**Background**

Hire firms and small contractors need a general dirt bucket for skid steer loaders of about 900 kg rated capacity. It digs soil and gravel, carries and dumps them, and levels ground when dragged backward. The driver must see its front edge from the seat, and climbs into the cab over it.

**Goals**

- Hold at least 0.3 m³ struck.
- Cut wider than the loader's 1,700 mm track and fit a 2,100 mm trailer bed.
- Stand no higher than 600 mm and measure no more than 1,000 mm front to back.
- Weigh no more than 250 kg, since every kilogram comes off the payload.
- Let sticky soil fall out.
- Offer at least 10 mm of wear depth before the scoop's underside touches the ground.
- Cost no more than €650 to make, at 1,500 a year.

**Constraints**

- Couple from the seat to ISO 24410 / SAE J2513 loaders. The coupler is 1,143 mm wide. From hook seat to latch face is 406 to 408 mm; the seat lies at 45° and the latch face at 120° to the mounting face. Two 32 mm pins with wedge ends lock it, at 737 to 889 mm centres. Leave 30 mm free beneath the latch for pins and dirt.
- Take no permanent bend from a 9 kN payload with half as much again for shock, a 25 kN push, or a 20 kN breakout force, whether spread along the edge or on a stone at its middle.
- Carry a 1.5 kN foot load on non-slip footholds.
- Accept side cutters on two M14 bolts 52 mm apart, and lifting shackles with 16 mm pins.
- Live outdoors in wet, abrasive soil.
- The maker is a steel fabrication shop. It won't pay for forming dies and stocks no patterned plate.

---

### What loads the bucket

Breakout governs. With 20 kN down on the edge's tip, the bucket turns about the root of the latch, 0.79 m behind. That is 20 × 0.79 = 15.8 kNm. The payload with shock is 13.5 kN at about 0.33 m, or 4.5 kNm.

The hook holds this moment with a force at 45°, on a lever of about 0.27 m: 15.8 / 0.27 ≈ 59 kN. Contact higher on the mounting face shortens that lever, so I size the hook for 39 kN at each of the coupler's two pads, and each latch flange for 19.5 kN.

### A section that holds enough and stays low

The back wall stands at 72° to the floor and is 559 mm long to its sharp top corner. At 60° the same wall would reach only 484 mm, against 532, and lose 9% of the section. The space below a line from top rail to edge is about 0.20 m², less 0.015 for the rail and the round corner. Over 1,660 mm between the sides that gives 0.31 m³.

Floor, corner, back and rail top are one 6 mm plate. The corner has a 140 mm inside radius, so that soil rolls up and drops out. The shell weighs 96 kg; 8 mm plate would add 32 kg.

| Choice | Taken | Alternative | Why it loses |
|---|---|---|---|
| Scoop | One bent plate | Floor and back welded at the corner | A 1.66 m seam at the floor's root, and a sharp pocket for clay |
| Top rail | Closed box | The same plates left open at a seam | Torsion constant 2.3 × 10⁴ mm⁴, against 2.8 × 10⁶ closed |
| Edge | 130 × 13 mm bar, floor ribbed behind it | 150 × 20 mm bar | 15 kg heavier, and leaves the floor behind it unribbed |
| Mount | Two plates | One 10 mm plate across the back | About 37 kg, against 13 for the two faces |

### Keeping the round corner from opening

A round corner alone would flex under push and breakout. A heel brace carries on the planes of wall and floor past it and makes a second closed box. Its flat sole rides 13 mm above the ground, so levelling falls to the cutting edge's flat underside. Two 20 mm holes drain it.

Side plates close the ends. A 10 × 88 mm bar along each sloping edge ties the cutting edge's end to the top rail. It carries the 20 mm shackle hole and two 16 mm holes for side cutters.

### What touches the ground

The cutting edge is a bought single-bevel bar of 450 HB steel. The floor laps it by 35 mm and is also welded to it through five slots. Seven 76 × 13 mm wear bars run back from it, unbroken, under floor and heel. They are skids and ribs in one, and hold floor, heel and latch supports 13 mm off the ground.

### Meeting every coupler

The guides stand 1,155 mm apart: 1,143 for the coupler and, on each side, 4 mm of fillet weld and 2 mm of play. From lip seat to latch face is 407 mm. The lip is 20 mm thick, because a coupler may touch it at one point. The pad's force, 14 mm along the lip from the mounting face, then spreads at 45° over 28 mm: 39,000 × 14 / (28 × 20² / 6) = 292 MPa, against a yield of 345 at that thickness. A 12 mm lip would see 812 MPa.

Each latch slot is 128 mm wide, which leaves 10 mm beside a 32 mm pin at either end of the range of centres. A bent support props each flange near its tip, and is cut open below the slot for pin and dirt.

### Footholds on a sloping rail

Two bent steps turn the 37.5° rail into level treads. With no patterned plate in stock, their lugs are embossed. That takes a small forming tool in the turret; the shop must be asked whether it has one, since it won't pay for dies. Under a 100 mm wide shoe, the tread sees 1,500 × 47 / 4 / (100 × 3² / 6) = 118 MPa, against a yield of 235.

### Pieces and processes

At 1,500 a year without dies, laser blanks and brake bends suit nearly everything. To keep towards €650, the lip and wear bars are sawn from stock flat bar. Bent S355 pieces are of the cold-forming grade.

| Piece | No. | Material | Process, and what it asks |
|---|---|---|---|
| Shell | 1 | S355, 6 mm | Laser, rail folded, corner rolled; rail left open |
| Rail angle | 1 | S355, 6 mm | Laser, one bend; vent for welding |
| Heel brace | 1 | S355, 6 mm | Laser, two bends |
| Side plate | 2 | S355, 6 mm | Laser; flat, the same both sides |
| Side bar | 2 | S355, 10 mm | Laser; edges stepped for welds |
| Mount plate | 2 | S355, 10 mm | Laser, one bend; slot runs through the bend |
| Guide | 2 | S355, 8 mm | Laser |
| Top lip | 1 | S355, 50 × 20 mm | Sawn flat bar |
| Latch support | 2 | S355, 8 mm | Laser, one bend |
| Step | 2 | S235, 3 mm | Turret punched and embossed, one bend |
| Wear bar | 7 | 450 HB, 76 × 13 mm | Sawn, bevelled; preheated for welding |
| Cutting edge | 1 | 450 HB, 130 × 13 mm | Bought cut to 1,714 mm |
| Data plate | 1 | Aluminium, 0.5 mm | Laser; stuck on after painting |

### Building it up

1. Weld the rail angle into the shell, then add the heel brace.
2. Set the side plates over the tabs on floor and heel.
3. Fit the cutting edge under the floor.
4. Weld lip, mount plates and guides in a jig that sets gap and seat span, then weld this mount to the back.
5. Add latch supports, wear bars, side bars and steps. Weld the rail's vent shut last.
6. Blast, paint, and stick on the data plate.

### Check against the brief

| Target | Verdict |
|---|---|
| 0.3 m³ struck | Met: 0.31 m³ |
| Width 1,700 to 2,100 mm | Met: 1,714 mm |
| Height 600, depth 1,000 mm | Met: 532 and 863 mm |
| 250 kg | Not yet shown: 244 kg, and about 4 more for 30 m of weld at 0.1 kg per metre and 1 kg of paint, makes 248 kg. Plate and bars 1% over their nominal thickness would add 2.4 kg and miss, so the scales decide; if it is over, steel must come out. Cutting 1,884 mm, with 40 mm more floor, it would weigh 21 kg more and miss by 19. Two fewer wear bars would win back only 10 of those, and the light edge needs the ribs |
| Sticky soil falls out | To be tested |
| 10 mm wear depth | Met: 13 mm under floor, heel and latch supports |
| €650 | Not costed; steel, cutting and welding hours must be priced before release. The one-plate shell, stock bars and side pieces that fit either side serve it |
| Coupler sizes | Met as drawn: 407 mm, 45°, 120°, 6 mm a side for weld and play. The span may stray only 1 mm either way, so it must be gauged after welding |
| Pins at 737 to 889 mm | Met sideways: 10 mm to spare at either end. The slot is 28 mm deep at its lower edge, so a full 32 mm shank won't pass; that the wedge ends lock in it must be proved on a coupler before release |
| 30 mm beneath the latch | Met: 89 mm from the slot's lower edge to the ground, through the opening in the support |
| Payload, push, breakout | To be tested |
| 1.5 kN on non-slip footholds | Load met by calculation: 118 MPa; grip to be tested |
| Side cutters, shackles | Met: 16 mm holes at 52 mm; 20 mm holes |
| Wet, abrasive soil; edge seen from the seat; levelling backward | To be tested |

Weak spots, still open:

- **Prying on a stone at mid-edge.** I estimate 335 MPa at the floor's front and 325 MPa in the latch supports, against a yield of 355. There is almost nothing in hand above 20 kN. If the prying test leaves any permanent bend, the floor's front or the supports must be thickened before release.
- **Weld ends.** The guides' upper ends and the latch supports' feet concentrate stress. Those welds must be wrapped round and dressed. Fatigue is unchecked. A crack there could free the latch and drop the load, so the mount must pass a fatigue test under repeated breakout.
- **Behind the lip.** The lip itself holds 39 kN at a single point. The wall and welds behind it must still be checked for the same force; a coupler that touches at one point could overload them and drop a full bucket.
- **Heel corners.** The side plates' rear corners are bare 6 mm steel and touch first when the bucket is rolled back. Unless they last in the soil test, they need wear pads, which aren't in the model yet.
- **Edge.** It is light, with 95 mm ahead of the floor to wear; the soil test must show how long that lasts.

### Not yet safe on the hook

The check of the wall and welds behind the lip and the mount's fatigue test hold up release, because a loaded bucket could fall. The model that follows has no reinforcement that either may call for. The scales hold up release too, because 250 kg is the buyer's limit and only 2 kg are in hand. Release also waits for proof on a coupler that the wedge ends lock, for the prying test and for the costing.

design.py (build123d, millimetres) builds the pieces and their assembly, and ends with product, the parts list, where each made piece names the folder of its shop programs. Its other words: bodies: what moves as one, the first standing still; joins: how the copies of a body hold; order: each copy with the way it comes from, and how far; part_of: the larger machine; digs: goes into the ground; carries: the load of its use; yearly: how many are made in a year; spec: the ratings, loads, sizes and flows of such a product.

FILE: design.py
"""Low-profile skid steer bucket, 1714 mm wide, with the universal quick-attach mount. It digs toward +x."""
from math import cos, radians, sin, sqrt, tan

from build123d import *


# Shell
WIDTH = 1660  # between the side plates
SHEET = 6  # shell, rail angle and heel brace
SHEET_R, HEEL_R = 6, 10  # inside radius of the brake bends in the rail, and in the heel brace
HEEL_Z = 64  # the heel brace leaves the line of the back wall here
HEEL_ANGLE = 40  # and slopes down to its flat sole
BACK_ANGLE = 72
SLOPE = 37.5  # of the side bars and the rail's top
CORNER_R = 140  # inside, between floor and back
FLOOR_END = 723  # the floor's lap on the cutting edge ends here
CROWN = 524  # height of the rail's top bend
RAIL_TOP = 110  # the folded flange, from its sharp corner
PLUG_L, PLUG_W, PLUG_PITCH, PLUGS = 60, 14, 340, 5  # slots that are welded full over the cutting edge
RAIL_SEAT = 100  # from that corner to the rail angle's legs
VENT_D, VENT_AT = 6, 40  # vents the top rail for welding, and is welded shut last
DRAIN_D, DRAIN_X, DRAIN_PITCH = 20, 115, 1270  # in the heel's sole, between the wear bars, wide enough to hose it out
TAB_L, TAB_OUT, TAB_PLAY = 10, 4, (1, 0.4)  # tabs that locate floor and heel in the side plates
FLOOR_TABS, HEEL_TABS = (309, 607), (100, 158)

# Cutting edge and wear bars
EDGE_X, EDGE_W, EDGE_T, EDGE_L = 688, 130, 13, 1714
BEVEL, TIP = 25, 2  # the bevel runs down to a blunt tip
WEAR_X, WEAR_W = 70, 76  # from the back of the heel to the cutting edge
WEAR_AT = (-730, -540, -270, 0, 270, 540, 730)  # clear of the welds at the latch supports' feet
WEAR_BEVEL = 45  # weld groove against the cutting edge

# Sides
SIDE_T, HEIGHT, HEEL_CLIP, SIDE_R = 6, 532, 26, 8
LAND = 6  # weld seat between an edge and the piece that laps it
BAR_T, BAR_W, BAR_TOP, BAR_FOOT, BAR_R = 10, 88, 523, 638, 20
NOSE_X, NOSE_Z = 775, 119
LIFT_D, LIFT_AT = 20, (308, 448)
BOLT_D, BOLTS_AT = 16, [(690, 70), (742, 70)]  # clear for M14 bolts

GUIDE_GAP = 1155  # the ISO 24410 coupler's 1143, and on each side a 4 mm fillet weld and 2 of play
LATCH_S, SEAT_SPAN = 109, 407  # ISO 24410 lip seat to latch face
LIP_ANGLE, LATCH_BEND = 45, 60  # ISO 24410: the latch face lies at 120 degrees
PIN_Y, SLOT_W, SLOT_L, SLOT_UP = 406.5, 128, 38, 16  # ISO 24410 slots, widened so that 32 mm wedge pins at 737 to 889 centres have 10 to spare
PLATE, PLATE_R = 10, 12
MOUNT_Y, FOOT_Y, FOOT_S = 372, 312, 146  # the mount plate's inner edge, and its wider foot
LATCH_L, LATCH_CLIP, LATCH_TAPER = 71, 24, (32, 66)
WINDOW_H, WINDOW_W, WINDOW_AT = 57, 66, (440, 441)
GUIDE_T, GUIDE_W, GUIDE_S, GUIDE_TOP, GUIDE_CLIP, GUIDE_R = 8, 44, 80, 542, 23, 3
LIP_W, LIP_T = 50, 20  # holds a coupler that touches at one point
PROP_T, PROP_BEND_R = 8, 12  # latch support, and its inside radius
PROP_W, PROP_ANGLE, PROP_IN = 168, 41, 13  # its width and slope, and how far it sits inside the latch tip
PROP_WEB, PROP_OPENING, PROP_R = 14, 40, 18  # the way through for pin and dirt

# Steps and data plate
STEP_W, STEP_Y, STEP_X, STEP_Z = 238, 457, 238, 521
STEP_T, STEP_R = 3, 4
LUG_L, LUG_W, LUG_H, LUG_ANGLE = 18, 3, 1.5, 45  # the flat top of a tread lug
LUG_PITCH, LUGS, LUG_ROWS = 42, 5, (21, 36)  # two staggered rows, so far behind the nose
TAG_H, TAG_W, TAG_T, TAG_R, TAG_AT = 52, 100, 0.5, 2, (515, 770)

BACK = Rot(0, -BACK_ANGLE, 0)  # x up the back wall, z rearward from its outer face
UPRIGHT = Rot(90, 0, 0)


def way(angle):
    return Vector(cos(radians(angle)), sin(radians(angle)))


def on_back(z, out=0):
    """Side view: the point at height z that lies so far behind the back wall."""
    return Vector(z / tan(radians(BACK_ANGLE)) - out / sin(radians(BACK_ANGLE)), z)


def on_slope(x=None, z=None, inset=0):
    """Side view: the point at x or z that lies so far inside the side bar's sloping edge."""
    start, run = Vector(NOSE_X, NOSE_Z) - way(90 - SLOPE) * inset, way(-SLOPE)
    return start + run * ((x - start.X) / run.X if z is None else (z - start.Y) / run.Y)


def setback(angle, radius):
    """From a bend's sharp corner to where its radius begins."""
    return radius * tan(radians(angle / 2))


# Sizes that follow
CORNER_BEND, RAIL_BEND = 180 - BACK_ANGLE, BACK_ANGLE + SLOPE
SHEET_RO, CORNER_RO = SHEET_R + SHEET, CORNER_R + SHEET
RAIL_CORNER = on_back(CROWN - SHEET_RO * (1 - way(BACK_ANGLE).X)) + way(BACK_ANGLE) * setback(RAIL_BEND, SHEET_RO)
CORNER_S = on_back(EDGE_T).length + setback(CORNER_BEND, CORNER_RO)  # where the flat back wall begins
HEEL_LAP = sqrt(CORNER_RO**2 - CORNER_R**2)  # the heel brace meets the round corner so far from where it begins
HEEL_TOP = way(BACK_ANGLE) * (CORNER_S - HEEL_LAP)
TOE_X = on_back(EDGE_T).X + setback(CORNER_BEND, CORNER_RO) - HEEL_LAP
SOLE_X = on_back(HEEL_Z).X + (HEEL_Z - EDGE_T) / tan(radians(HEEL_ANGLE))
RAIL_LEG = RAIL_SEAT / tan(radians(RAIL_BEND / 2)) - SHEET
SEAT_S = LATCH_S + SEAT_SPAN
LATCH = Pos(LATCH_S, 0, PLATE) * Rot(0, LATCH_BEND, 0)  # on the latch face, which runs along -x
PROP_TIP = (BACK * LATCH * Pos(PROP_IN - LATCH_L, 0, -PLATE)).position
PROP_L = (PROP_TIP.Z - EDGE_T - PROP_T) / way(PROP_ANGLE).Y
PROP_X = PROP_TIP.X + PROP_L * way(PROP_ANGLE).X
PROP_FOOT = SOLE_X - PROP_T / tan(radians(HEEL_ANGLE)) - PROP_X
STEP_TOP = STEP_X - RAIL_CORNER.X - (RAIL_CORNER.Y - STEP_Z + STEP_T) / tan(radians(SLOPE))
STEP_LEG = STEP_T + (STEP_TOP - STEP_T) * tan(radians(SLOPE))
LUGS_AT = [(-x, (i - (LUGS - 1) / 2 + side / 4) * LUG_PITCH, side * LUG_ANGLE) for x, side in zip(LUG_ROWS, (1, -1)) for i in range(LUGS)]


def section(corners, radii, thickness):
    """A bent plate seen from its end: one face runs through the corners, and the metal lies to its right."""
    with BuildSketch() as sketch:
        with BuildLine():
            FilletPolyline(corners, radius=radii)
            offset(amount=thickness, side=Side.RIGHT)
        make_face()
    return sketch.sketch


def tabs(places):
    """Strips across the floor that stand out at both sides."""
    with BuildSketch(Plane.XY.offset(EDGE_T)) as sketch:
        with Locations([(x, 0) for x in places]):
            Rectangle(TAB_L, WIDTH + 2 * TAB_OUT)
    return sketch.sketch


def make_shell():
    """Floor, round corner, back wall and the top of the rail, from one plate."""
    corners = [(FLOOR_END, EDGE_T), on_back(EDGE_T), RAIL_CORNER, RAIL_CORNER + way(-SLOPE) * RAIL_TOP]
    with BuildPart() as shell:
        with BuildSketch(Plane.XZ):
            add(section(corners, [CORNER_RO, SHEET_RO], SHEET))
        extrude(amount=WIDTH / 2, both=True)
        extrude(tabs(FLOOR_TABS), amount=SHEET)
        with BuildSketch(Plane.XY.offset(EDGE_T)):
            with Locations(((EDGE_X + FLOOR_END) / 2, 0)), GridLocations(0, PLUG_PITCH, 1, PLUGS):
                SlotOverall(PLUG_L, PLUG_W, rotation=90)
        extrude(amount=SHEET, mode=Mode.SUBTRACT)
    return shell.part


def make_rail_angle():
    # Closes the top rail as a piece of its own, since a brake can't fold a shut box
    with BuildPart() as angle:
        with BuildSketch(Plane.XZ):
            add(section([(RAIL_LEG, 0), (0, 0), way(RAIL_BEND) * RAIL_LEG], SHEET_RO, SHEET))
        extrude(amount=WIDTH / 2, both=True)
        with Locations((VENT_AT, 0, SHEET)):
            Hole(VENT_D / 2, SHEET)
    return angle.part


def make_heel_brace():
    """Carries back wall and floor on, flush, past the round corner, and boxes that corner in."""
    with BuildPart() as brace:
        with BuildSketch(Plane.XZ):
            add(section([(TOE_X, EDGE_T), (SOLE_X, EDGE_T), on_back(HEEL_Z), HEEL_TOP], HEEL_R + SHEET, SHEET))
        extrude(amount=WIDTH / 2, both=True)
        extrude(tabs(HEEL_TABS), amount=SHEET)
        with Locations((DRAIN_X, 0, EDGE_T + SHEET)), GridLocations(0, DRAIN_PITCH, 1, 2):
            Hole(DRAIN_D / 2, SHEET)
    return brace.part


def make_step():
    # Tread plate; its lugs are embossed in plain sheet, not rolled on
    with BuildPart() as step:
        with BuildSketch(Plane.XZ):
            add(section([(-STEP_TOP, 0), (0, 0), (0, -STEP_LEG)], STEP_R + STEP_T, STEP_T))
        extrude(amount=STEP_W / 2, both=True)
        for z, mode in ((0, Mode.ADD), (-STEP_T, Mode.SUBTRACT)):
            with BuildSketch(Plane.XY.offset(z)):
                with Locations([Pos(x, y) * Rot(0, 0, angle) for x, y, angle in LUGS_AT]):
                    SlotOverall(LUG_L + 2 * LUG_H, LUG_W + 2 * LUG_H)
            extrude(amount=LUG_H, taper=45, mode=mode)
    return step.part


def make_cutting_edge():
    """Hot-rolled single-bevel edge bar, which wear part suppliers sell cut to length."""
    with BuildPart() as edge:
        with BuildSketch(Plane.XZ):
            Polygon((0, 0), (EDGE_W, 0), (EDGE_W, TIP), (EDGE_W - (EDGE_T - TIP) / tan(radians(BEVEL)), EDGE_T), (0, EDGE_T), align=None)
        extrude(amount=EDGE_L / 2, both=True)
    return edge.part


def make_wear_bar():
    # Rib and skid in one: runs unbroken under floor and heel, flush with the cutting edge
    length, groove = EDGE_X - WEAR_X, EDGE_T * tan(radians(WEAR_BEVEL))
    with BuildPart() as bar:
        with BuildSketch(Plane.XZ):
            Polygon((0, 0), (length - groove, 0), (length, EDGE_T), (0, EDGE_T), align=None)
        extrude(amount=WEAR_W / 2, both=True)
    return bar.part


def make_side_plate():
    with BuildPart() as side:
        with BuildSketch() as outline:
            Polygon((HEEL_CLIP, 0), (EDGE_X, 0), (EDGE_X, EDGE_T), (FLOOR_END, EDGE_T), on_slope(x=FLOOR_END, inset=LAND),
                    on_slope(z=HEIGHT, inset=LAND), on_back(HEIGHT, LAND), on_back(HEEL_CLIP, LAND), align=None)
            fillet(outline.vertices().filter_by(lambda v: v.X < EDGE_X or v.Y > EDGE_T), SIDE_R)
            with Locations(LIFT_AT):
                Circle(LIFT_D / 2, mode=Mode.SUBTRACT)
            with Locations(BOLTS_AT[0]):
                Circle(BOLT_D / 2, mode=Mode.SUBTRACT)
            with Locations([(x, EDGE_T + SHEET / 2) for x in HEEL_TABS + FLOOR_TABS]):
                Rectangle(TAB_L + TAB_PLAY[0], SHEET + TAB_PLAY[1], mode=Mode.SUBTRACT)
        extrude(amount=SIDE_T)
    return side.part


def make_side_bar():
    tail = Axis(on_back(0), way(BACK_ANGLE)).intersect(Axis(on_slope(z=0, inset=BAR_W), way(-SLOPE)))
    with BuildPart() as bar:
        with BuildSketch() as outline:
            Polygon((BAR_FOOT, LAND), (EDGE_X, LAND), (EDGE_X, EDGE_T), (NOSE_X, EDGE_T), (NOSE_X, NOSE_Z), on_slope(z=BAR_TOP),
                    on_back(BAR_TOP), tail, on_slope(x=BAR_FOOT, inset=BAR_W), align=None)
            fillet(outline.vertices().filter_by(lambda v: v.X > on_back(HEIGHT).X and v.Y > EDGE_T), BAR_R)
            with Locations(LIFT_AT):
                Circle(LIFT_D / 2, mode=Mode.SUBTRACT)
            with Locations(BOLTS_AT):
                Circle(BOLT_D / 2, mode=Mode.SUBTRACT)
        extrude(amount=BAR_T)
    return bar.part


def make_left_mount_plate():
    """The ISO 24410 coupler bears on its face, and locks with a wedge pin through the slot in its flange."""
    outer, (taper_l, taper_w) = GUIDE_GAP / 2, LATCH_TAPER
    root = Vector(LATCH_S, PLATE)
    with BuildPart() as plate:
        with BuildSketch(Plane.XZ.offset(-outer)):
            add(section([root + way(180 - LATCH_BEND) * LATCH_L, root, (SEAT_S, PLATE)], PLATE_R, PLATE))
        extrude(amount=outer - FOOT_Y)
        with BuildSketch():
            Polygon((FOOT_S, FOOT_Y), (SEAT_S, FOOT_Y), (SEAT_S, MOUNT_Y), (FOOT_S + MOUNT_Y - FOOT_Y, MOUNT_Y), align=None)
            with Locations(WINDOW_AT):
                Rectangle(WINDOW_H, WINDOW_W)
        extrude(amount=PLATE, mode=Mode.SUBTRACT)
        with BuildSketch(Plane(LATCH)):
            Polygon((-LATCH_L, FOOT_Y), (LATCH_CLIP - LATCH_L, FOOT_Y), (-LATCH_L, FOOT_Y + LATCH_CLIP), align=None)
            Polygon((-LATCH_L, outer), (-LATCH_L, outer - taper_w), (taper_l - LATCH_L, outer), align=None)
        extrude(amount=-PLATE, mode=Mode.SUBTRACT)
        with BuildSketch(Plane.XZ.offset(-PIN_Y)):  # the pin slot runs right through the bend
            add(section([root + way(180 - LATCH_BEND) * SLOT_L, root, root + (SLOT_UP, 0)], PLATE_R, PLATE))
        extrude(amount=SLOT_W / 2, both=True, mode=Mode.SUBTRACT)
    return plate.part


def make_right_mount_plate():
    with BuildPart() as plate:
        add(make_left_mount_plate().mirror(Plane.XZ))
    return plate.part


def make_guide():
    with BuildPart() as guide:
        with BuildSketch() as outline:
            Polygon((GUIDE_S, 0), (GUIDE_TOP, 0), (GUIDE_TOP, GUIDE_W - GUIDE_CLIP), (GUIDE_TOP - GUIDE_CLIP, GUIDE_W), (GUIDE_S, GUIDE_W), align=None)
            fillet(outline.vertices().filter_by(lambda v: v.Y > 0), GUIDE_R)
        extrude(amount=GUIDE_T)
    return guide.part


def make_top_lip():
    """Hooks over the ISO 24410 coupler; its square edge leaves a groove for the weld to the back wall."""
    with BuildPart() as lip:
        Box(LIP_W, GUIDE_GAP, LIP_T, align=(Align.MAX, Align.CENTER, Align.MIN))
    return lip.part


def make_latch_support():
    """Props the tip of a latch flange from the heel's slope, clear of the ground; both square ends leave a groove for the weld."""
    with BuildPart() as support:
        with BuildSketch(Plane.XZ):
            add(section([way(180 - PROP_ANGLE) * PROP_L, (0, 0), (PROP_FOOT, 0)], PROP_BEND_R, PROP_T))
        extrude(amount=PROP_W / 2, both=True)
        with BuildSketch(Plane(Rot(0, PROP_ANGLE, 0))):
            with Locations((PROP_WEB + PROP_OPENING / 2 - PROP_L, 0)):
                RectangleRounded(PROP_OPENING, SLOT_W, PROP_R)
        extrude(amount=-PROP_T, mode=Mode.SUBTRACT)
    return support.part


def make_data_plate():
    with BuildPart() as tag:
        with BuildSketch():
            RectangleRounded(TAG_H, TAG_W, TAG_R)
        extrude(amount=TAG_T)
    return tag.part


if __name__ == "__main__":
    side_plate, side_bar, guide = make_side_plate(), make_side_bar(), make_guide()
    step, wear_bar, support = make_step(), make_wear_bar(), make_latch_support()
    assembly = Compound(children=[
        Pos() * make_shell(),  # Shell-1
        BACK * Pos(RAIL_CORNER.length - RAIL_SEAT, 0, -RAIL_LEG - SHEET) * Rot(0, -90, 0) * Rot(180, 0, 0) * make_rail_angle(),  # Rail angle-1
        Pos() * make_heel_brace(),  # Heel brace-1
        Pos(EDGE_X, 0, 0) * make_cutting_edge(),  # Cutting edge-1
        *[Pos(WEAR_X, y, 0) * wear_bar for y in WEAR_AT],  # Wear bar
        *[Pos(0, y, 0) * UPRIGHT * side_plate for y in (-WIDTH / 2, WIDTH / 2 + SIDE_T)],  # Side plate
        *[Pos(0, y, 0) * UPRIGHT * side_bar for y in (-WIDTH / 2 - SIDE_T, WIDTH / 2 + SIDE_T + BAR_T)],  # Side bar
        BACK * make_left_mount_plate(),  # Left mount plate-1
        BACK * make_right_mount_plate(),  # Right mount plate-1
        *[BACK * Pos(0, y, 0) * UPRIGHT * guide for y in (-GUIDE_GAP / 2, GUIDE_GAP / 2 + GUIDE_T)],  # Guide
        BACK * Pos(SEAT_S + PLATE / tan(radians(LIP_ANGLE)), 0, 0) * Rot(0, LIP_ANGLE, 0) * make_top_lip(),  # Top lip-1
        *[Pos(PROP_X, y, EDGE_T + PROP_T) * support for y in (-PIN_Y, PIN_Y)],  # Latch support
        *[Pos(STEP_X, y, STEP_Z) * step for y in (-STEP_Y, STEP_Y)],  # Step
        BACK * Pos(*TAG_AT, 0) * make_data_plate(),  # Data plate-1
    ])

PAINT = "#26282c paint"
STRONG = "structural steel S355"  # the bent pieces are of its cold-forming grade S355MC, which bends at one thickness
HARD = "wear steel 450 HB"  # hardened right through as sold, about 46 HRC
STEELS = {**dict.fromkeys(["Shell", "Rail angle", "Heel brace", "Side plate", "Side bar", "Left mount plate", "Right mount plate",
                           "Guide", "Top lip", "Latch support"], STRONG), "Step": "mild steel S235", "Wear bar": HARD}
WEAR = [f"Wear bar-{i + 1}" for i in range(len(WEAR_AT))]
MOUNTS = ["Right mount plate-1", "Left mount plate-1"]
PROPS = ["Latch support-1", "Latch support-2"]
SEAMS = {  # MAG fillet and groove welds, tight all round the top rail, stitched along the long laps; the beads are not drawn
    "Shell-1": ["Rail angle-1", "Heel brace-1", "Cutting edge-1", *WEAR, *MOUNTS, "Top lip-1", "Step-1", "Step-2"],
    "Heel brace-1": [*MOUNTS, *PROPS, *WEAR],  # its toe's weld is dressed flush where the wear bars cross
    "Top lip-1": MOUNTS,  # from the wall's side, before the mount goes on, so that the coupler's seat stays clean
    **{prop: [plate] for prop, plate in zip(PROPS, MOUNTS)},
    "Cutting edge-1": WEAR,  # with preheat; the bars are pushed up against it, and its rear fillet is then laid between them
    **{f"Side plate-{i}": ["Shell-1", "Rail angle-1", "Heel brace-1", "Cutting edge-1"] for i in (1, 2)},
    **{f"Side bar-{i}": [f"Side plate-{i}", "Cutting edge-1"] for i in (1, 2)},
    **{f"Guide-{i}": ["Shell-1", "Heel brace-1", "Top lip-1", MOUNTS[i - 1]] for i in (1, 2)},
}
PAD_Y = (MOUNT_Y + GUIDE_GAP / 2) / 2  # where the coupler bears
REAR = [-way(BACK_ANGLE).Y, 0, way(BACK_ANGLE).X]

product = {
    "name": "Skid steer bucket",
    "yearly": 1500,
    "part_of": "skid steer loader",
    "pieces": {
        **{name: {"folder": name.lower().replace(" ", "_"), "material": steel, "finish": PAINT} for name, steel in STEELS.items()},
        "Cutting edge": {"bought": f"weld-on base edge, hot-rolled single bevel, {EDGE_W} x {EDGE_T} x {EDGE_L}", "material": HARD, "finish": PAINT},
        "Data plate": {"folder": "data_plate", "material": "aluminium 5052-H32", "finish": "aluminium"},
    },
    "bodies": {"bucket": ["Shell-1"]},
    "joins": [*[[a, b, "weld"] for a, others in SEAMS.items() for b in others], ["Data plate-1", "Shell-1", "glue"]],  # the data plate is stuck on the paint
    "order": [
        {"put": ["Shell-1"]},
        {"put": ["Rail angle-1"], "from": [0.3, 0, -1], "travel": 120},
        {"put": ["Heel brace-1"], "from": [-1, 0, -0.5], "travel": 250},
        {"put": ["Side plate-1"], "from": [0, -1, 0], "travel": 50},
        {"put": ["Side plate-2"], "from": [0, 1, 0], "travel": 50},
        {"put": ["Cutting edge-1"], "from": [0, 0, -1], "travel": 50},
        {"group": "mount", "steps": [  # welded in a jig that sets the guide gap and the seat span
            {"put": ["Top lip-1"]},
            {"put": MOUNTS, "from": [-0.3, 0, -1], "travel": 60},
            {"put": ["Guide-1"], "from": [0, -1, 0], "travel": 30},
            {"put": ["Guide-2"], "from": [0, 1, 0], "travel": 30},
        ]},
        {"put": ["@mount"], "from": REAR, "travel": 100},
        {"put": PROPS, "from": [0, 0, -1], "travel": 120},
        {"put": WEAR, "from": [0, 0, -1], "travel": 50},
        {"put": ["Side bar-1"], "from": [0, -1, 0], "travel": 50},
        {"put": ["Side bar-2"], "from": [0, 1, 0], "travel": 50},
        {"put": ["Step-1", "Step-2"], "from": [0, 0, 1], "travel": 80},
        {"put": ["Data plate-1"], "from": REAR, "travel": 30},
    ],
    "digs": ["Cutting edge-1"],
    "carries": [{"on": ["Shell-1"], "newtons": 9000}],
    "spec": {
        "size": [863, EDGE_L, HEIGHT],
        "grams": 244000,
        "loads": [
            {"on": "Cutting edge-1", "newtons": 20000, "way": [0, 0, -1]},  # breakout, spread along the edge
            {"on": "Cutting edge-1", "newtons": 20000, "way": [0, 0, -1], "at": [NOSE_X, 0, EDGE_T]},  # prying with its middle
            {"on": "Cutting edge-1", "newtons": 25000, "way": [-1, 0, 0]},  # the loader's push
            *[{"on": "Top lip-1", "newtons": 39000, "way": [-0.45, 0, 0.89], "at": (BACK * Pos(SEAT_S - PLATE, y, 2 * PLATE)).position} for y in (-PAD_Y, PAD_Y)],
            *[{"on": plate, "newtons": 19500, "way": [0.21, 0, -0.98]} for plate in MOUNTS],
            {"on": MOUNTS[0], "newtons": 13000, "way": REAR, "at": (BACK * LATCH * Pos(-SLOT_L, -PIN_Y, -PLATE / 2)).position},  # a wedge pin, pressing rearward
            {"on": "Step-1", "newtons": 1500, "way": [0, 0, -1]},  # the driver climbing in
        ],
    },
}
